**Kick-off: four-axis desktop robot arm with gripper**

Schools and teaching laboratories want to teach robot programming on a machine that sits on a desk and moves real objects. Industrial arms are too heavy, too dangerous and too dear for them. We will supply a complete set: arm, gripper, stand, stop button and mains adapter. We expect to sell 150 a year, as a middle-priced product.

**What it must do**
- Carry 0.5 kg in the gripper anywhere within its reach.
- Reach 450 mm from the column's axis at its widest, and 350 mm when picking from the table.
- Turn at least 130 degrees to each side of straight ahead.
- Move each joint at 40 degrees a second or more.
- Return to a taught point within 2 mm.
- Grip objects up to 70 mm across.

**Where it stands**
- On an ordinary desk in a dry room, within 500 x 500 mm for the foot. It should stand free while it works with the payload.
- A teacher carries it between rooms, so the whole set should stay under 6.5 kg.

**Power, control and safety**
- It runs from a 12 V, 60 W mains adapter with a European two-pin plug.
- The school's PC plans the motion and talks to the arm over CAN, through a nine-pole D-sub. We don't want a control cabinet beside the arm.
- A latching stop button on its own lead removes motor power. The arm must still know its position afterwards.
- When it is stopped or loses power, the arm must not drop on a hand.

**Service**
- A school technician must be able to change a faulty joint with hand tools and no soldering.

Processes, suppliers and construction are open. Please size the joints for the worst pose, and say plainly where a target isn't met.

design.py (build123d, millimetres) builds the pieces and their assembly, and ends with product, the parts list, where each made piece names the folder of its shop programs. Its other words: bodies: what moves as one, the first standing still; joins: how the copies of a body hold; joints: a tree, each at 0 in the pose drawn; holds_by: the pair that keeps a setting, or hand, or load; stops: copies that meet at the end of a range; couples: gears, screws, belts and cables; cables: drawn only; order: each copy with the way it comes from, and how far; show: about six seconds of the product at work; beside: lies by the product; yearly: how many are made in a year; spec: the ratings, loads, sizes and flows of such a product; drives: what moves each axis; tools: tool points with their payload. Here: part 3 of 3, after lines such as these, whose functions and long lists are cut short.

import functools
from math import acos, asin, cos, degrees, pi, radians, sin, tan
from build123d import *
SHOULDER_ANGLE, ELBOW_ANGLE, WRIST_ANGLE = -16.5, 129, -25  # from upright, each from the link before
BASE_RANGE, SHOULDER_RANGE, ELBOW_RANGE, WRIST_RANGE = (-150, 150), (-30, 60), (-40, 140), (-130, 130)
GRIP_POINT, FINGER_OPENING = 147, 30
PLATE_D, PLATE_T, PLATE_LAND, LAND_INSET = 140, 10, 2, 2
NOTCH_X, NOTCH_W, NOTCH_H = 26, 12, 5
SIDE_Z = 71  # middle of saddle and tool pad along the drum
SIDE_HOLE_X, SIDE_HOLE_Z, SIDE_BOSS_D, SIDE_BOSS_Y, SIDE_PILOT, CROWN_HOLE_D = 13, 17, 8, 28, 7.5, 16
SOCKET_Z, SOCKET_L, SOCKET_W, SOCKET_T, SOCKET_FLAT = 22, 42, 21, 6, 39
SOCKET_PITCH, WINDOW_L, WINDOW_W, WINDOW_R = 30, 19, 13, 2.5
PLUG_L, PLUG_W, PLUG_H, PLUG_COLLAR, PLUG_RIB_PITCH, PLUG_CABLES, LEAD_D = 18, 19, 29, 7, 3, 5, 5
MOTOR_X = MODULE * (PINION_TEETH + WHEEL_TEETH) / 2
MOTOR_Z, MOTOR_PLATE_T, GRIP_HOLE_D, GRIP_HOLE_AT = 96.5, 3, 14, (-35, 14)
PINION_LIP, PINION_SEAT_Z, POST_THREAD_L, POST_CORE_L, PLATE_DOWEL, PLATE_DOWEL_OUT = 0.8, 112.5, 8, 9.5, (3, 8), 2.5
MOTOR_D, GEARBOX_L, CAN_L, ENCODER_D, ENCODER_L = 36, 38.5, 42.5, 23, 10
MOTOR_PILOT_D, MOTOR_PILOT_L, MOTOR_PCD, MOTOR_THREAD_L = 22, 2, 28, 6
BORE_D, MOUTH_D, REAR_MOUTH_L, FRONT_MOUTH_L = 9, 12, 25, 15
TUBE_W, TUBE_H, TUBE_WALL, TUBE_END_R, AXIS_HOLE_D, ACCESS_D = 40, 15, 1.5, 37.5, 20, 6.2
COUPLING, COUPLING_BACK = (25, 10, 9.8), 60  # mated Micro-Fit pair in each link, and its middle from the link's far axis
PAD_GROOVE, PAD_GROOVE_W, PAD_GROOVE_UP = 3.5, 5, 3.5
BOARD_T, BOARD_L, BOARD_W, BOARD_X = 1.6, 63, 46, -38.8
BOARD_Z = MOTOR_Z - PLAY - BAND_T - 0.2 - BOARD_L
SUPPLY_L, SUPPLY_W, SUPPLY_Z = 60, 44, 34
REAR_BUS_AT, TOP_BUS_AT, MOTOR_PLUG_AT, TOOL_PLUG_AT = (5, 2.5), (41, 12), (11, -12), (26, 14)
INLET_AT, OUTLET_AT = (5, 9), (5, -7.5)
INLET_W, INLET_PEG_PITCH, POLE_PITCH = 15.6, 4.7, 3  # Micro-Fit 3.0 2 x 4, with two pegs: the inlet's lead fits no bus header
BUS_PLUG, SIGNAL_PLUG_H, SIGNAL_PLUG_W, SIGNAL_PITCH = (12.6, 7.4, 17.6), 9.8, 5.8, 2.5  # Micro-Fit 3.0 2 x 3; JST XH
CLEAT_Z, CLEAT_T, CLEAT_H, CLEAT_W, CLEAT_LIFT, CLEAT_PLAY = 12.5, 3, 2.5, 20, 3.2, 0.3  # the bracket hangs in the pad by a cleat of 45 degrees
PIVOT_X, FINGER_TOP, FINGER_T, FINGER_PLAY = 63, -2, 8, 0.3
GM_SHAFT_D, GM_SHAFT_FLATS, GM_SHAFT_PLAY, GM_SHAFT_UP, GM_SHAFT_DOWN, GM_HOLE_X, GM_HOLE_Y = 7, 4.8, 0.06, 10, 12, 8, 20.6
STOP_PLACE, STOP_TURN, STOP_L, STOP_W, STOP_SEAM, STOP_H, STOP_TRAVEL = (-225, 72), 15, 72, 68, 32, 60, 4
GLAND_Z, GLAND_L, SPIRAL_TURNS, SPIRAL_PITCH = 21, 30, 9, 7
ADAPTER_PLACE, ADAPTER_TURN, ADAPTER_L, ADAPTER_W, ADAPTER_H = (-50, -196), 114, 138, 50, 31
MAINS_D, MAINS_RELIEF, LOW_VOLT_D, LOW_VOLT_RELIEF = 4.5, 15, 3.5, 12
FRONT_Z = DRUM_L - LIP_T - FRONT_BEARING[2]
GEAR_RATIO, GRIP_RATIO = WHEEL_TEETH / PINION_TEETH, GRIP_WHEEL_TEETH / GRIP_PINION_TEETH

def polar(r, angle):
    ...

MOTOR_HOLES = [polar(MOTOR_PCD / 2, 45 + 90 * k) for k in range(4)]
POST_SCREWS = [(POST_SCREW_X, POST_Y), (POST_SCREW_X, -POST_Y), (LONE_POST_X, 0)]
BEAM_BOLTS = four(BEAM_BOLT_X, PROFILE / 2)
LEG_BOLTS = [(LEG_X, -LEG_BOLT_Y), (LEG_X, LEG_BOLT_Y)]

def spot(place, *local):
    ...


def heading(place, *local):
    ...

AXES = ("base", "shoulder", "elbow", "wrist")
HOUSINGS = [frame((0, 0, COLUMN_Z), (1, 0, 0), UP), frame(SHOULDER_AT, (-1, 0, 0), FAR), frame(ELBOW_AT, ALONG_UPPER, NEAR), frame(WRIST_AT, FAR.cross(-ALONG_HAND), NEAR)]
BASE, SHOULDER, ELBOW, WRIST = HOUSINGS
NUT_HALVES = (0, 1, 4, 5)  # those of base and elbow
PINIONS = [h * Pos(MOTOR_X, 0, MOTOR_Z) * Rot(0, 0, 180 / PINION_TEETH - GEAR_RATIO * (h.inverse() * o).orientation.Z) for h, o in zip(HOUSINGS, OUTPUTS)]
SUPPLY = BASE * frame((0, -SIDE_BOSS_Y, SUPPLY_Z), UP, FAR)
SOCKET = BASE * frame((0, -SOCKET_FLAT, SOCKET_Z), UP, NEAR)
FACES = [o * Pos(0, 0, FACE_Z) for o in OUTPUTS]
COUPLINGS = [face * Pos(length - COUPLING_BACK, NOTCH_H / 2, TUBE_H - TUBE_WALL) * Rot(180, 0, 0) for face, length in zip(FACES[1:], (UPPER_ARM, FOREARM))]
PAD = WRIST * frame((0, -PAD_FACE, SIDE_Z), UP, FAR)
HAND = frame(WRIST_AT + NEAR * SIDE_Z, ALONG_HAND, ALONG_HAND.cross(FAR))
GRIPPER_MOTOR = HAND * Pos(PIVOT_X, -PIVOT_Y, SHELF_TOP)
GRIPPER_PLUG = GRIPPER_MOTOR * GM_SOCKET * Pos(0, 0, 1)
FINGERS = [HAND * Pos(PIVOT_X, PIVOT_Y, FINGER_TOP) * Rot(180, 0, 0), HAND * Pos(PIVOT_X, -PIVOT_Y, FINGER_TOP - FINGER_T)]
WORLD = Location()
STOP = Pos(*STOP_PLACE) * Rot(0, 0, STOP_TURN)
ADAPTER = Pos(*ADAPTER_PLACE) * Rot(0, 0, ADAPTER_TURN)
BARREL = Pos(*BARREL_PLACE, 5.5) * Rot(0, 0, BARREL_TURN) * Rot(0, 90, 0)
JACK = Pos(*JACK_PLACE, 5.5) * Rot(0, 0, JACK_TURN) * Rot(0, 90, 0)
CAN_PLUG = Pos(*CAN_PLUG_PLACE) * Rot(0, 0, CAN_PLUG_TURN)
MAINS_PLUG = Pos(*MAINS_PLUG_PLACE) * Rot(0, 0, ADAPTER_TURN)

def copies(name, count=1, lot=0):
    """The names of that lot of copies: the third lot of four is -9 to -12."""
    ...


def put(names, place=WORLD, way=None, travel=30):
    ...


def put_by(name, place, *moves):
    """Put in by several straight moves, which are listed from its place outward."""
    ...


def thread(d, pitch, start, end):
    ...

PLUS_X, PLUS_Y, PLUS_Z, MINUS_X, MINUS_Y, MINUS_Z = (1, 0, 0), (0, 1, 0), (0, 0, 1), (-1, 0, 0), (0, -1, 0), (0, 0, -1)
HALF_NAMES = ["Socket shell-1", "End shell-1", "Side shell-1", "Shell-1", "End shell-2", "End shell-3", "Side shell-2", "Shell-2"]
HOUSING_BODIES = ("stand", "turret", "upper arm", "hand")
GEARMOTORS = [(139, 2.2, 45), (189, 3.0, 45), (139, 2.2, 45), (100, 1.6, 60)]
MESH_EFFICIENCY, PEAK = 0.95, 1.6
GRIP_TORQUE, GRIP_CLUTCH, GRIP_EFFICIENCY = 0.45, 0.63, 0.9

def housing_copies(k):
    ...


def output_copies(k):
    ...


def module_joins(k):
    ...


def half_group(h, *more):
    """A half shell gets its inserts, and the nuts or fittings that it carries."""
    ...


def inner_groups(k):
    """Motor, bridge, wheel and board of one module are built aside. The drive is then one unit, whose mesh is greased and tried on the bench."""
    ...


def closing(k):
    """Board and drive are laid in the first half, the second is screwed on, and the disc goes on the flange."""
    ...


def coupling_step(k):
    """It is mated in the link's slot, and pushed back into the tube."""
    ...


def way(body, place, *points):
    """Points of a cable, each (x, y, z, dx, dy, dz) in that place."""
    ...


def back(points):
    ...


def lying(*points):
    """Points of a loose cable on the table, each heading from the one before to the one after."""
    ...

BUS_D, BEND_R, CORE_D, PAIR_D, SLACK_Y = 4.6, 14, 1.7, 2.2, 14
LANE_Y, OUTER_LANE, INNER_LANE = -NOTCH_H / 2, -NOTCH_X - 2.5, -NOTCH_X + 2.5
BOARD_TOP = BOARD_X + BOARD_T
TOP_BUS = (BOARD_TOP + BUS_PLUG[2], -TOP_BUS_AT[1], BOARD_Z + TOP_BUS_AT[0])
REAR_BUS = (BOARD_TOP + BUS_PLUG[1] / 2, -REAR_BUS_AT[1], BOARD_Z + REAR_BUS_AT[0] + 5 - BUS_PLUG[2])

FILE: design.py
INLET, OUTLET = [(y, BOARD_T + BUS_PLUG[1] / 2 - SIDE_BOSS_Y, SUPPLY_Z + x + 5 - BUS_PLUG[2]) for x, y in (INLET_AT, OUTLET_AT)]


def to_notch(k, z):
    return way(HOUSING_BODIES[k], HOUSINGS[k], (*REAR_BUS, *MINUS_Z), (OUTER_LANE, LANE_Y, z, *MINUS_Z))


def rear_loop(k, start, lane=OUTER_LANE):
    """From the notch over the rear face into the hollow shaft; the half circle stands on the height start."""
    return way(HOUSING_BODIES[k], HOUSINGS[k], (lane + BEND_R, LANE_Y / 2, start - BEND_R, 1, 0.1, 0), (lane + 2 * BEND_R, 0, start, *PLUS_Z), (0, 0, REAR_MOUTH_L, *PLUS_Z))


def into_link(k, body, along=1):
    """Out of the shaft's front mouth and round into the tube."""
    return way(body, FACES[k], (0, 0, TUBE_H / 2 - BEND_R, *PLUS_Z), (along * BEND_R, 0, TUBE_H / 2, along, 0, 0))


def at_coupling(k, body, end):
    """At the near (-1) or far (1) end of that link's coupling."""
    return way(body, COUPLINGS[k], (end * COUPLING[0] / 2, 0, BUS_PLUG[1] / 2, *PLUS_X))


def slack(k, body):
    """Three S-bends before the coupling; drawn straight, they let it reach the slot."""
    x, y, points = -COUPLING[0] / 2, 0, []
    for to in (NOTCH_H / 2 + SLACK_Y, NOTCH_H / 2 - SLACK_Y, NOTCH_H / 2):
        ahead_by, aside = polar(1, degrees(acos(1 - abs(to - y) / (2 * BEND_R))))
        points += [(x - BEND_R * aside, (y + to) / 2, BUS_PLUG[1] / 2, ahead_by, aside if to < y else -aside, 0), (x - 2 * BEND_R * aside, to, BUS_PLUG[1] / 2, *PLUS_X)]
        x, y = points[-1][:2]
    return way(body, COUPLINGS[k], *reversed(points)) + at_coupling(k, body, -1)


def inlet_core(column, row):
    """From a pole of the socket to the supply board's inlet plug, whose poles stand in four columns and two rows; both count from its middle."""
    across, up = POLE_PITCH * column, POLE_PITCH * row
    return way("stand", BASE, (across + 3.5, 5 - SOCKET_FLAT, SOCKET_Z - 6.2 - up, *PLUS_Y), (INLET[0] + across, INLET[1] + up, INLET[2], *PLUS_Z))


def motor_lead(k, pole):
    """From that pole of the board's plug, counted from its middle, to the socket on the motor's end."""
    start = (BOARD_TOP + SIGNAL_PLUG_H, -MOTOR_PLUG_AT[1], BOARD_Z + MOTOR_PLUG_AT[0] + pole * SIGNAL_PITCH)
    return way(HOUSING_BODIES[k], HOUSINGS[k], (*start, *PLUS_X), (-3 + pole, 15, 27 + 2 * pole, 1, 0, -1.4), (MOTOR_X - 5, 14, MOTOR_Z - GEARBOX_L - CAN_L - 4.5 + 1.3 * pole, *PLUS_X))


def gripper_lead(side):
    """One core from the wrist's board, through crown and tool pad, to the plug on the gripper's motor."""
    apart, pole = side * 0.7, side * SIGNAL_PITCH / 2
    lane = PAD_GROOVE_UP + apart
    return (way("hand", WRIST, (BOARD_TOP + SIGNAL_PLUG_H, -TOOL_PLUG_AT[1], BOARD_Z + TOOL_PLUG_AT[0] + pole, *PLUS_X), (-6 + apart, -20, 66 - apart, 1, -0.8, 0.8), (lane, -35.5, SIDE_Z + 1.5, *MINUS_Y), (lane, -42, SIDE_Z - 5, *MINUS_Z))
            + way("hand", HAND, (42, 27, lane, *PLUS_Y), (42, 50, lane, *PLUS_Y), (46, 56, lane + 4.2, 1, 0, 1)) + way("hand", GRIPPER_PLUG, (pole, 0, SIGNAL_PLUG_H, *MINUS_Z)))


def hank(turns):
    """The spare length of the adapter's lead, wound up and laid on its left edge"""
    y, z, r, near, far = ADAPTER_W / 2 + 3, ADAPTER_H + 5, 11, -18, 42
    points = []
    for k in range(turns):
        (dy, dz), lift = polar(r, 160 - 22 * k), 2 * k
        points += [(near, y - dy, z + lift + dz, *PLUS_X), (far - 3 * k, y - dy, z + lift + dz, *PLUS_X), (far - 3 * k + r, y, z + lift, 0, dy, -dz),
                   (far - 3 * k, y + dy, z + lift - dz, *MINUS_X), (near, y + dy, z + lift - dz, *MINUS_X), (near - r, y, z + lift + 1, 0, -dy, dz)]
    return way("stand", ADAPTER, *points)


def cable(d, finish, *parts):
    return {"d": d, "finish": finish, "through": [point for part in parts for point in part]}


def made(folder, material, finish, **more):
    return {"folder": folder, "material": material, "finish": finish, **more}


def unit(name, material, finish, grams, **more):
    return {"bought": name, "material": material, "finish": finish, "grams": grams, **more}


def gearmotor_pieces(k):
    ratio, torque, _ = GEARMOTORS[k]
    name = f"planetary gear motor 36 mm, 12 V 15 W, {ratio}:1, {torque} N m, ball-bearing output, with encoder"
    holes = [thread(3, 0.5, (x, y, 0), (x, y, -MOTOR_THREAD_L)) for x, y in MOTOR_HOLES]
    return {f"{AXES[k].title()} motor": unit(name, "steel", "zinc steel", 275, threads=holes), f"{AXES[k].title()} motor shaft": unit(name, "steel", "steel", 12)}


def hinge(name, on, moves, place, axis, **more):
    return {"name": name, "type": "hinge", "on": on, "moves": moves, "at": spot(place, 0, 0, 0), "axis": list(axis), **more}


WHITE, BLACK, GREY_CABLE, RED_CORE, ORANGE_CABLE = "#f1f1f1 plastic", "#1c1c1c plastic", "#7c8084 rubber", "#b83030 rubber", "#e8622c rubber"
GRIPPER_UNIT, STOP_UNIT = "plastic spur gear motor 12 V 2 W, 336:1, 0.45 N m, slip clutch 0.63 N m, double shaft", "emergency stop box, 22 mm latching button, 1 NC contact 10 A, with spiral gland"
ADAPTER_UNIT = "desktop mains adapter, sealed, class II, 12 V 5 A 60 W"
POSE = (0, SHOULDER_ANGLE, ELBOW_ANGLE, WRIST_ANGLE)
RANGES = (BASE_RANGE, SHOULDER_RANGE, ELBOW_RANGE, WRIST_RANGE)
CHAIN = ("stand", "turret", "upper arm", "forearm", "hand")
DIRECTIONS = (PLUS_Z, PLUS_Y, PLUS_Y, PLUS_Y)
TABLE_THINGS = ["Stop box-1", "Stop lid-1", "Adapter-1", "Mains strain relief-1", "Lead strain relief-1", "Mains plug-1", "Barrel plug-1", "Supply jack-1", "CAN plug-1", "Software disc-1"]

product = {
    "name": "Four-axis desktop robot arm",
    "yearly": 150,
    "pieces": {
        "Beam": made("beam", "aluminium 6063-T6", "aluminium"),
        "Leg": made("leg", "aluminium 6063-T6", "aluminium"),
        "Base plate": made("base_plate", "aluminium 6061-T6", "#202020 anodised", threads=[thread(5, 0.8, (x, y, 0), (x, y, PLATE_T + PLATE_LAND)) for x, y in BEAM_BOLTS + LEG_BOLTS]),
        "Shell": made("shell", "ABS", WHITE),
        "Side shell": made("side_shell", "ABS", WHITE),
        "End shell": made("end_shell", "ABS", WHITE),
        "Socket shell": made("socket_shell", "ABS", WHITE),
        "Disc": made("disc", "PA6-GF30", WHITE),
        "Shaft": made("shaft", "aluminium 7075-T6", "aluminium"),
        "Wheel": made("wheel", "alloy steel 42CrMo4", "blackened steel"),
        "Pinion": made("pinion", "alloy steel 42CrMo4", "blackened steel"),
        "Motor plate": made("motor_plate", "aluminium 5052-H32", "aluminium"),
        "Bearing bridge": made("bearing_bridge", "aluminium 6061-T6", "aluminium", threads=[thread(3, 0.5, (x, y, 0), (x, y, POST_THREAD_L)) for x, y in POST_SCREWS]),
        "Joint board": made("joint_board", "FR4", "green"),
        "Supply board": made("supply_board", "FR4", "green"),
        "Saddle": made("saddle", "PA12", BLACK),
        "Upper arm": made("upper_arm", "aluminium 6063-T6", "#eef0ec paint"),
        "Forearm": made("forearm", "aluminium 6063-T6", "#eef0ec paint"),
        "Tool pad": made("tool_pad", "PA12", BLACK),
        "Bracket": made("bracket", "PA12", "#ecece2 plastic"),
        "Driven finger": made("driven_finger", "acetal (POM)", BLACK),
        "Idler finger": made("idler_finger", "acetal (POM)", BLACK),
        "Drive sector": made("drive_sector", "mild steel S235", "blackened steel"),
        "Gripper pinion": made("gripper_pinion", "brass C360", "brass"),
        "Tip pad": made("tip_pad", "rubber", "black rubber"),
        "Pivot sleeve": made("pivot_sleeve", "brass C360", "brass"),

        **{name: piece for k in range(4) for name, piece in gearmotor_pieces(k).items()},
        "Gripper motor": unit(GRIPPER_UNIT, "ABS", "#e4e4d6 plastic", 14, threads=[thread(3, 0.5, (x, GM_HOLE_Y, 0), (x, GM_HOLE_Y, 9)) for x in (-GM_HOLE_X, GM_HOLE_X)]),
        "Gripper motor can": unit(GRIPPER_UNIT, "steel", "zinc steel", 15),
        "Gripper motor cap": unit(GRIPPER_UNIT, "PA6", "#dcd6b4 plastic", 2),
        "Gripper motor shaft": unit(GRIPPER_UNIT, "acetal (POM)", "#ecece2 plastic", 2),
        "Rear inner ring": {"bought": "BEARING 6902"},
        "Rear outer ring": {"bought": "BEARING 6902", "finish": "blackened steel"},
        "Front inner ring": {"bought": "BEARING 6903"},
        "Front outer ring": {"bought": "BEARING 6903"},
        "Pinion inner ring": {"bought": "BEARING 6801"},
        "Pinion outer ring": {"bought": "BEARING 6801"},
        "Key": unit("parallel key DIN 6885 A 5x5x12", "steel", "steel", 2.1),
        "Plate dowel": {"bought": "ISO2338 3x8"},
        "Saddle dowel": {"bought": "ISO2338 8x12"},
        "Home pin": unit("spring pin ISO 8752 4x14", "spring steel", "blackened steel", 0.9),
        "Flange pin": unit("spring pin ISO 8752 5x10", "spring steel", "blackened steel", 1),
        "End pin": unit("spring pin ISO 8752 5x18", "spring steel", "blackened steel", 1.8),
        "Circlip": unit("circlip DIN 471 17x1", "spring steel", "blackened steel", 0.8, flexible=True),
        "Sector pin": unit("spring pin ISO 8752 2.5x8", "spring steel", "blackened steel", 0.2),
        "Board pad": unit("self-adhesive foam pad 20 x 12 x 18", "foam", "black rubber", 0.4),
        "End cap": unit("end cap for 20 x 20 profile", "PA6", BLACK, 1.5),
        "Slot nut": unit("slot nut M5 for slot 6", "steel", "zinc steel", 2.5, threads=[thread(5, 0.8, (0, 0, 1.5), (0, 0, -3.2))]),
        "Stand bolt": {"bought": "ISO4762 M5x20"},
        "Leg screw": {"bought": "ISO4762 M5x16", "finish": "blackened steel"},
        "Leg washer": {"bought": "ISO7089 M5", "finish": "blackened steel"},
        "Foot screw": {"bought": "ISO10642 M4x20"},
        "Seam screw": {"bought": "ISO4762 M3x16"},
        "Seam insert": {"bought": "INSERT M3x5"},
        "End nut": {"bought": "ISO4032 M4"},
        "Motor screw": {"bought": "ISO7380 M3x8"},
        "Bridge screw": {"bought": "ISO7380 M3x10"},
        "Flange screw": {"bought": "ISO10642 M4x10"},
        "Board screw": {"bought": "TAPPING 2.9x8"},
        "Socket screw": {"bought": "ISO4762 M3x6"},
        "Saddle screw": {"bought": "TAPPING 2.9x13"},
        "Cradle insert": {"bought": "INSERT M4x6"},
        "Shoulder screw": {"bought": "ISO4762 M4x20"},
        "Elbow screw": {"bought": "ISO7380 M4x8"},
        "Link screw": {"bought": "TAPPING 2.9x9.5"},
        "Pad screw": {"bought": "ISO4762 M4x16"},
        "Pad insert": {"bought": "INSERT M3x4"},
        "Upper bracket screw": {"bought": "ISO4762 M3x4", "finish": "blackened steel"},
        "Lower bracket screw": {"bought": "ISO4762 M3x8", "finish": "blackened steel"},
        "Gripper motor screw": {"bought": "ISO10642 M3x12"},
        "Pivot insert": {"bought": "INSERT M3x4"},
        "Pivot screw": {"bought": "ISO10642 M3x16", "finish": "blackened steel"},
        "Upright bus plug": unit("Micro-Fit 3.0 upright header with keyed plug, 6 poles, 8 A", "PA6", BLACK, 3),
        **{name: unit("Micro-Fit 3.0 right-angle header with keyed plug, 6 poles, 8 A", "PA6", BLACK, 3) for name in ("Lying bus plug", "Outlet plug")},
        "Inlet plug": unit("Micro-Fit 3.0 right-angle header with keyed plug, 8 poles, 8 A", "PA6", BLACK, 4),
        "Link coupling": unit("Micro-Fit 3.0 free plug and receptacle, keyed and latched, 6 poles, 8 A", "PA6", BLACK, 4),
        "Motor plug": unit("JST XH header with keyed plug, 6 poles, 3 A", "PA6", WHITE, 1.2),
        "Tool plug": unit("JST XH header with keyed plug, 2 poles, 3 A", "PA6", WHITE, 0.5),
        "Gripper plug": unit("JST XH keyed plug, 2 poles, 3 A", "PA6", WHITE, 0.3),
        "Socket": unit("panel socket, 8 poles, 10 A", "PA6", BLACK, 12, threads=[thread(3, 0.5, (x, 0, 0), (x, 0, SOCKET_T)) for x in (-SOCKET_PITCH / 2, SOCKET_PITCH / 2)]),
        "Plug": unit("cable plug with hood and locking screws, 8 poles, 10 A", "PA6", BLACK, 20),
        "Stop box": unit(STOP_UNIT, "PC", BLACK, 110),
        "Stop lid": unit(STOP_UNIT, "PC", "#e8c020 plastic", 75),
        "Stop button": unit(STOP_UNIT, "PC", "#c8281e plastic", 15),
        "Adapter": unit(ADAPTER_UNIT, "PC-ABS V0", "#262626 plastic", 280),
        "Mains strain relief": unit(ADAPTER_UNIT, "PVC", BLACK, 2),
        "Lead strain relief": unit(ADAPTER_UNIT, "PVC", BLACK, 1),
        "Mains plug": unit("Europlug 2.5 A on the adapter's cord", "PVC", BLACK, 18),
        "Barrel plug": unit("barrel plug 5.5 x 2.1 on the adapter's lead", "PVC", BLACK, 6),
        "Supply jack": unit("cable jack 5.5 x 2.1, 5 A", "PVC", BLACK, 6),
        "CAN plug": unit("D-sub 9 plug with hood", "ABS", BLACK, 20),
        "Software disc": unit("software disc in a sleeve", "PC", "#0a6fb4 plastic", 20),
    },
    "bodies": {
        "stand": [*housing_copies(0), "Beam-1", "Base plate-1"],
        "turret": [*output_copies(0), *housing_copies(1), "Saddle-1", *copies("Saddle screw", 4), *copies("Saddle dowel", 2), *copies("Cradle insert", 4), *copies("Shoulder screw", 4)],
        "upper arm": [*output_copies(1), *housing_copies(2), "Upper arm-1", *copies("Link screw", 4), *copies("Elbow screw", 4), *copies("End nut", 4, 1), *copies("End pin", 2, 1), "Link coupling-1"],
        "forearm": [*output_copies(2), *output_copies(3), "Forearm-1", *copies("Link screw", 4, 1), *copies("Link screw", 4, 2), "Link coupling-2"],
        "hand": [*housing_copies(3), "Tool pad-1", *copies("Cradle insert", 4, 1), *copies("Pad screw", 4), *copies("Pad insert", 4), "Bracket-1", *copies("Upper bracket screw", 2), *copies("Lower bracket screw", 2),
                 "Gripper motor-1", "Gripper motor can-1", "Gripper motor cap-1", "Gripper plug-1", *copies("Gripper motor screw", 2), "Pivot sleeve-1", "Pivot insert-1", "Pivot screw-1"],
        **{f"{axis} pinion": [f"{axis.title()} motor shaft-1", f"Pinion-{k + 1}", f"Pinion inner ring-{k + 1}"] for k, axis in enumerate(AXES)},
        "grip pinion": ["Gripper motor shaft-1", "Gripper pinion-1"],
        "driven finger": ["Driven finger-1", "Drive sector-1", *copies("Sector pin", 2), "Tip pad-1"],
        "idler finger": ["Idler finger-1", "Tip pad-2"],
        "stop button": ["Stop button-1"],
    },
    # The gears run in PFPE grease, which leaves ABS alone. The only adhesive, between pinion and motor shaft, cures on the bench, away from the shells.
    "joins": [
        *[join for k in range(4) for join in module_joins(k)],
        *[[nut, HALF_NAMES[h], "press"] for lot, h in enumerate(NUT_HALVES) for nut in copies("End nut", 2, lot)],
        *[[f"End pin-{n}", piece, "press"] for n, *pieces in ((1, "Base plate-1", HALF_NAMES[1]), (2, "Base plate-1", HALF_NAMES[0]), (3, "Upper arm-1", HALF_NAMES[5]), (4, "Upper arm-1", HALF_NAMES[4])) for piece in pieces],
        *[[dowel, piece, "press"] for dowel in copies("Saddle dowel", 2) for piece in ("Saddle-1", HALF_NAMES[2])],
        ["End cap-1", "Beam-1", "press"], ["End cap-2", "Beam-1", "press"], ["End cap-3", "Leg-1", "press"],
        *[[name, "Supply board-1", "solder"] for name in ("Inlet plug-1", "Outlet plug-1")],
        *[[insert, "Saddle-1", "press"] for insert in copies("Cradle insert", 4)],
        *[[insert, "Tool pad-1", "press"] for insert in copies("Cradle insert", 4, 1) + copies("Pad insert", 4)],
        *[[pin, piece, "press"] for pin in copies("Sector pin", 2) for piece in ("Drive sector-1", "Driven finger-1")],
        ["Pivot insert-1", "Bracket-1", "press"], ["Plug-1", "Socket-1", "press"], ["Gripper plug-1", "Gripper motor cap-1", "press"], ["Tip pad-1", "Driven finger-1", "press"], ["Tip pad-2", "Idler finger-1", "press"],
    ],
    # After power-on each axis in turn, from the wrist down, is run slowly on a lowered current limit until its home pin meets the motor plate's tooth; the encoder counts from there.
    # The tooth also keeps every shaft within 310 degrees, so that no cable can be wound up.
    "joints": [
        *[hinge(axis, CHAIN[k], CHAIN[k + 1], HOUSINGS[k] * Pos(0, 0, FRONT_Z), DIRECTIONS[k], range=[end - POSE[k] for end in RANGES[k]]) for k, axis in enumerate(AXES)],
        *[hinge(f"{axis} pinion", HOUSING_BODIES[k], f"{axis} pinion", PINIONS[k], DIRECTIONS[k]) for k, axis in enumerate(AXES)],
        hinge("grip", "hand", "driven finger", FINGERS[0], heading(HAND, *PLUS_Z), range=[0, FINGER_OPENING]),
        hinge("grip pinion", "hand", "grip pinion", GRIPPER_MOTOR, heading(HAND, *PLUS_Z)),
        hinge("idler", "hand", "idler finger", FINGERS[1], heading(HAND, *PLUS_Z)),
        {"name": "stop", "type": "slide", "on": "stand", "moves": "stop button", "at": spot(STOP, 0, 0, STOP_H), "axis": MINUS_Z, "range": [0, STOP_TRAVEL], "holds_by": ["Stop button-1", "Stop lid-1"]},
    ],
    # The gripper's motor stalls on its current limit at both ends: shut on the pads or the work, open on the fingers' heels.
    "stops": [{"joint": "grip", "at": FINGER_OPENING, "between": ["Driven finger-1", "Bracket-1"]}],
    "couples": [
        *[{"follows": f"{axis} pinion", "drive": axis, "ratio": GEAR_RATIO if axis == "wrist" else -GEAR_RATIO, "between": [f"Pinion-{k + 1}", f"Wheel-{k + 1}"]} for k, axis in enumerate(AXES)],
        {"follows": "grip pinion", "drive": "grip", "ratio": -GRIP_RATIO, "between": ["Gripper pinion-1", "Drive sector-1"]},
        {"follows": "idler", "drive": "grip", "ratio": -1, "between": ["Idler finger-1", "Driven finger-1"]},
    ],
    "drives": [
        *[{"joint": axis, "by": [f"{axis.title()} motor-1", f"{axis.title()} motor shaft-1"], "rated": round(torque * GEAR_RATIO * MESH_EFFICIENCY, 1), "peak": round(torque * GEAR_RATIO * MESH_EFFICIENCY * PEAK, 1), "speed": speed, "brake": False}
          for axis, (_, torque, speed) in zip(AXES, GEARMOTORS)],
        {"joint": "grip", "by": ["Gripper motor-1", "Gripper motor shaft-1"], "rated": round(GRIP_TORQUE * GRIP_RATIO * GRIP_EFFICIENCY, 1), "peak": round(GRIP_CLUTCH * GRIP_RATIO * GRIP_EFFICIENCY, 1), "speed": 40, "brake": False},
    ],
    # The stand alone holds the arm with its payload in every pose.
    # Where it must not be shifted, two 4 mm screws go through the base plate's middle bench holes and the beam into the bench.
    "tools": [{"on": "Bracket-1", "at": spot(HAND, GRIP_POINT, 0, FINGER_TOP - FINGER_T / 2), "payload_kg": 0.5}],
    # Rails: the adapter gives 12 V 5 A through jack, branched cable, plug, socket and two cores of 0.75 mm2 to the supply board, which fuses it at 5 A.
    #   Its inlet plug has eight poles, and every bus plug six: 1 and 2 CAN, 3 ground, 5 back from the stop button, 6 out to it, 7 the adapter's 12 V; 4 and 8 stay empty.
    #   Logic 12 V, 0.3 A: always on, behind a fuse of 1 A, a diode and its own 220 uF; each joint board makes its own 3.3 V for controller, CAN transceiver and encoder.
    #   Motor 12 V, 4.7 A in all: through the stop button's own opening contact, by the orange cable and two cores of 0.75 mm2; then through soft start Q1 and relay K1, whose coil hangs behind the button.
    #   Button, Q1 and K1 each break it. Q1 conducts only after K1 has closed, and charges the capacitors with 0.8 A.
    # Bus: a grey cable from board to board through the hollow shafts, with a coupling in each link: motor 12 V and its ground in 0.75 mm2; logic 12 V, its ground and the CAN pair in 0.14 mm2.
    #   120 ohms end it on the supply board, and on the wrist's board by its solder jumper.
    # Base, shoulder, elbow and wrist motor: MOSFET bridge Q1 to Q4 of its own joint board, by a red and a black core; its encoder goes to the controller's timer by the grey four-core lead.
    #   Each controller allows 2 A for two seconds and the motor's rated 1.25 A after that, and shuts a blocked motor off. All axes moving with the payload draw 3.5 A; the controllers ramp them to stay within 4.7 A.
    #   After a stop they see the rail fall, short the motors by the lower MOSFETs, and wait for a new enable. Without any supply K1's resting contact puts 2.2 ohms across the rail, so that the arm sinks and doesn't drop.
    # Gripper motor: bridge U3 of the wrist's board, limited to 0.18 A, by a red and a black core and the plug on its cap. There are no brakes, fans or other sensors.
    "cables": [
        *[cable(d, finish, inlet_core(column, row)) for d, finish, column, row in ((CORE_D, RED_CORE, 0.5, 0.5), (CORE_D, "black rubber", 0.5, -0.5), (CORE_D, ORANGE_CABLE, -0.5, 0.5), (CORE_D, ORANGE_CABLE, -1.5, 0.5), (PAIR_D, GREY_CABLE, -1, -0.5))],
        cable(BUS_D, GREY_CABLE, way("stand", BASE, (*OUTLET, *MINUS_Z), (-10.5, OUTLET[1] + BEND_R, OUTLET[2] - BEND_R, -0.2, 1, 0), (-13.5, OUTLET[1] + 2 * BEND_R, OUTLET[2], *PLUS_Z), (-9.6, -3.4, 42.4, 0.75, -1.65, 1),
                                     (TOP_BUS[0] + BEND_R, TOP_BUS[1], TOP_BUS[2] - BEND_R, *PLUS_Z), (*TOP_BUS, *MINUS_X))),
        cable(BUS_D, GREY_CABLE, to_notch(0, 4.8), rear_loop(0, 4.8), way("turret", FACES[0], (0, 0, 0, *PLUS_Z)),
              way("turret", SHOULDER, (0, TOP_BUS[1] - BEND_R, SIDE_Z, *PLUS_Y), (-BEND_R, *TOP_BUS[1:], *MINUS_X), (*TOP_BUS, *MINUS_X))),
        cable(BUS_D, GREY_CABLE, to_notch(1, 0), rear_loop(1, 0), into_link(1, "upper arm"), slack(0, "upper arm")),
        cable(BUS_D, GREY_CABLE, at_coupling(0, "upper arm", 1), way("upper arm", ELBOW, (OUTER_LANE - BEND_R, LANE_Y, 4 - BEND_R, *PLUS_X)), back(to_notch(2, 4))),
        cable(BUS_D, GREY_CABLE, way("upper arm", ELBOW, (*TOP_BUS, *PLUS_X), (-4.5, -13, TOP_BUS[2] - 15, *MINUS_Z), (INNER_LANE, LANE_Y, 3, *MINUS_Z)), rear_loop(2, 3, INNER_LANE - 0.8),
              into_link(2, "forearm"), slack(1, "forearm")),
        cable(BUS_D, GREY_CABLE, at_coupling(1, "forearm", 1), back(into_link(3, "forearm", -1)), back(rear_loop(3, 0)), back(to_notch(3, 0))),
        *[cable(d, finish, motor_lead(k, pole)) for k in range(4) for d, finish, pole in ((1.4, RED_CORE, 1.5), (1.4, "black rubber", 2.5), (3, GREY_CABLE, -0.5))],
        cable(1.2, RED_CORE, gripper_lead(1)),
        cable(1.2, "black rubber", gripper_lead(-1)),
        cable(7, ORANGE_CABLE, way("stand", SOCKET, (PLUG_CABLES, 0, SOCKET_T + PLUG_L - 3, *PLUS_Z)),
              lying((0, -70, 59), (10, -98, 52), (35, -127, 40), (80, -153, 25), (119, -158, 16), (158, -145, 14), (178, -111, 18), (186, -56, 23), (189, 20, 25), (190, 85, 22), (180, 124, 20), (150, 149, 21), (96, 159, 24), (34, 157, 25), (-26, 138, 24), (-80, 108, 22))[1:-1],
              way("stand", STOP, (STOP_L / 2 + GLAND_L + SPIRAL_TURNS * SPIRAL_PITCH, 0, GLAND_Z, *MINUS_X), (STOP_L / 2, 0, GLAND_Z, *MINUS_X))),
        cable(LEAD_D, "black rubber", way("stand", SOCKET, (-PLUG_CABLES, -LEAD_D / 2, SOCKET_T + PLUG_L - 3, *PLUS_Z)),
              lying((2, -70, 49), (13, -96, 42), (37, -120, 30), (73, -138, 18), (108, -138, 12), (139, -122, 11), (161, -87, 16), (171, -35, 23), (171, 31, 24), (164, 89, 21), (136, 148, 20), (90, 153, 19), (42, 146, 23), (3, 134, 23), (-34, 135, 14), (-60, 138, 6))[1:-1],
              way("stand", JACK, (0, 0, -34, *PLUS_Z))),
        cable(LEAD_D, "black rubber", way("stand", SOCKET, (-PLUG_CABLES, LEAD_D / 2, SOCKET_T + PLUG_L - 3, *PLUS_Z)),
              lying((-2, -70, 49), (8, -98, 42), (33, -123, 30), (70, -140, 21), (106, -136, 17), (135, -120, 15), (157, -85, 19), (166, -30, 25), (167, 34, 28), (172, 85, 29), (165, 121, 30), (128, 145, 32), (85, 137, 33), (53, 97, 33), (50, 52, 33), (70, 23, 30),
                    (110, 14, 27), (138, 42, 17), (140, 84, 4), (112, 106, 3), (72, 112, 3), (42, 92, 3), (46, 60, 4), (80, 46, 8), (124, 56, 9), (156, 84, 6), (169, 120, 3), (160, 146, 4), (140, 148, 7))[1:-1],
              way("stand", CAN_PLUG, (-20, 0, 8, *PLUS_X))),
        cable(LOW_VOLT_D, "black rubber", way("stand", ADAPTER, (-ADAPTER_L / 2, 0, ADAPTER_H / 2, *MINUS_X), (-ADAPTER_L / 2 - LOW_VOLT_RELIEF, 0, ADAPTER_H / 2, *MINUS_X),
                                              (-ADAPTER_L / 2 - 25, 8, 8, -0.3, 1, -0.3), (-ADAPTER_L / 2 - 16, 24, 14, 1, 0.4, 1), (-ADAPTER_L / 2 + 10, 32, 36, 1, 0, 0.5)), hank(4),
              lying((-66, -232, 40), (-72, -236, 34), (-84, -244, 14), (-95, -257, 3), (-123, -261, 2), (-160, -246, 2), (-174, -226, 2), (-160, -214, 2), (-156, -196, 2), (-156, -160, 2), (-138, -122, 3), (-110, -102, 5))[2:-1],
              way("stand", BARREL, (0, 0, -42, *PLUS_Z))),
        cable(MAINS_D, "black rubber", way("stand", ADAPTER, (ADAPTER_L / 2, 0, ADAPTER_H / 2, *PLUS_X), (ADAPTER_L / 2 + MAINS_RELIEF, 0, ADAPTER_H / 2, *PLUS_X)),
              lying((-84, -119, 15), (-93, -99, 19), (-105, -84, 31), (-123, -83, 44), (-137, -100, 48), (-137, -124, 44), (-128, -150, 32), (-126, -178, 21), (-140, -200, 13), (-140, -220, 8), (-122, -229, 4), (-104, -219, 6), (-104, -198, 7))[1:-1],
              way("stand", MAINS_PLUG, (-38, 0, 7, *PLUS_X))),
    ],
    # Every module is cabled, closed and tested by itself. Its bus lead goes through the bare shaft with the contacts crimped on, and then gets its outer plug housing.
    # That plug passes the saddle and the shoulder's crown, or the link's axis hole and tube to the coupling. No step lists the cables
    "order": [
        *[group for k in range(4) for group in inner_groups(k)],
        {"group": "supply", "steps": [put("Supply board-1"), put(["Inlet plug-1", "Outlet plug-1"], SUPPLY, PLUS_Z)]},
        half_group(0, put("Socket-1", SOCKET, PLUS_Z), put(copies("Socket screw", 2), BASE, PLUS_Y, 50), put("@supply", BASE, PLUS_Y, 50), put(copies("Board screw", 4), BASE, PLUS_Y, 40)),
        *[half_group(h) for h in range(1, 8)],
        {"group": "plate", "steps": [put("Base plate-1"), put(copies("End pin", 2), WORLD, PLUS_Z)]},
        {"group": "foot", "steps": [put("@half 1"), *closing(0), put("@plate", WORLD, MINUS_Z), put(copies("Foot screw", 4), WORLD, MINUS_Z), put("Beam-1", WORLD, MINUS_Z), put(copies("Stand bolt", 4), WORLD, MINUS_Z, 40),
                                    put(copies("Leg", 2), WORLD, MINUS_Z), put(copies("Stand bolt", 2, 2), WORLD, MINUS_Z, 40), put("Slot nut-1", WORLD, MINUS_Y, 272), put("Slot nut-2", WORLD, PLUS_Y, 272),
                                    put(copies("Leg washer", 2), WORLD, PLUS_Z), put(copies("Leg screw", 2), WORLD, PLUS_Z), put("End cap-1", WORLD, PLUS_X), put("End cap-2", WORLD, PLUS_X), put("End cap-3", WORLD, MINUS_Y)]},
        {"group": "saddle", "steps": [put("Saddle-1"), put(copies("Cradle insert", 4), WORLD, MINUS_Z), put(copies("Saddle dowel", 2), WORLD, PLUS_Z)]},
        {"group": "upper arm", "steps": [put("Upper arm-1"), put(copies("End pin", 2, 1), WORLD, MINUS_Y)]},
        {"group": "elbow", "steps": [put("@half 5"), *closing(2)]},
        {"group": "pad", "steps": [put("Tool pad-1"), put(copies("Cradle insert", 4, 1) + copies("Pad insert", 4), PAD, MINUS_Z), put(copies("Upper bracket screw", 2), PAD, MINUS_Z)]},
        {"group": "driven finger", "steps": [put("Driven finger-1"), put("Drive sector-1", HAND, PLUS_Z), put(copies("Sector pin", 2), HAND, PLUS_Z), put("Tip pad-1", HAND, PLUS_X), put("Pivot sleeve-1", HAND, PLUS_Z)]},
        {"group": "idler finger", "steps": [put("Idler finger-1"), put("Tip pad-2", HAND, PLUS_X)]},
        {"group": "gripper", "steps": [put("Bracket-1"), put("Pivot insert-1", HAND, PLUS_Z), put("@idler finger", HAND, PLUS_X, 50), put("Gripper pinion-1", HAND, PLUS_Z),
                                       put(["Gripper motor-1", "Gripper motor can-1", "Gripper motor cap-1", "Gripper motor shaft-1"], HAND, PLUS_Z, 40), put(copies("Gripper motor screw", 2), HAND, MINUS_Z),
                                       put("@driven finger", HAND, PLUS_Y, 50), put("Pivot screw-1", HAND, MINUS_Z)]},
        {"group": "wrist", "steps": [put("@half 7"), put("@pad", HAND, PLUS_X), put(copies("Pad screw", 4), WRIST, PLUS_Y, 50), *closing(3)]},
        put("@foot"), put("@saddle", WORLD, PLUS_Z), put(copies("Saddle screw", 4), WORLD, PLUS_Z), put("@half 3", WORLD, PLUS_Z), put(copies("Shoulder screw", 4), WORLD, PLUS_Z, 60), *closing(1),
        put("@upper arm", WORLD, PLUS_Y), put(copies("Link screw", 4), WORLD, PLUS_Y), coupling_step(0), put("@elbow", WORLD, MINUS_Y), put(copies("Elbow screw", 4), WORLD, PLUS_Y),
        put("Forearm-1", WORLD, MINUS_Y), put(copies("Link screw", 4, 1), WORLD, MINUS_Y), coupling_step(1), put("@wrist", WORLD, PLUS_Y), put(copies("Link screw", 4, 2), WORLD, MINUS_Y),
        put_by("@gripper", HAND, (0, 0, CLEAT_LIFT), (30, 0, 0)), put(copies("Lower bracket screw", 2), HAND, PLUS_X, 40), put("Gripper plug-1", HAND, PLUS_Y),
        put("Plug-1", SOCKET, PLUS_Z), put(["Stop box-1", "Stop lid-1", "Stop button-1"], WORLD, PLUS_Z, 110), put(TABLE_THINGS[2:], WORLD, PLUS_Z),
    ],
    "show": [
        {"move": {"base": -50, "shoulder": 40, "elbow": -25, "wrist": 20, "grip": FINGER_OPENING}, "seconds": 1.3},
        {"move": {"shoulder": 68, "elbow": -42, "wrist": 60}, "seconds": 0.8},
        {"move": {"grip": 4}, "seconds": 0.7},
        {"move": {"base": 10, "shoulder": 15, "elbow": -60, "wrist": 30}, "seconds": 1.2},
        {"move": {"base": 70, "shoulder": 68, "elbow": -42, "wrist": 60}, "seconds": 1.2},
        {"move": {"grip": FINGER_OPENING}, "seconds": 0.7},
        {"move": {"base": 0, "shoulder": 0, "elbow": 0, "wrist": 0, "grip": 0}, "seconds": 1.3},
    ],
    "beside": TABLE_THINGS,
    # Mass: 3.85 kg for the arm, 1.4 for base plate and stand, 0.55 for the things on the table, and about 0.2 for the cables.
    "spec": {"grams": 6000, "volts": 12, "watts": 60},
}
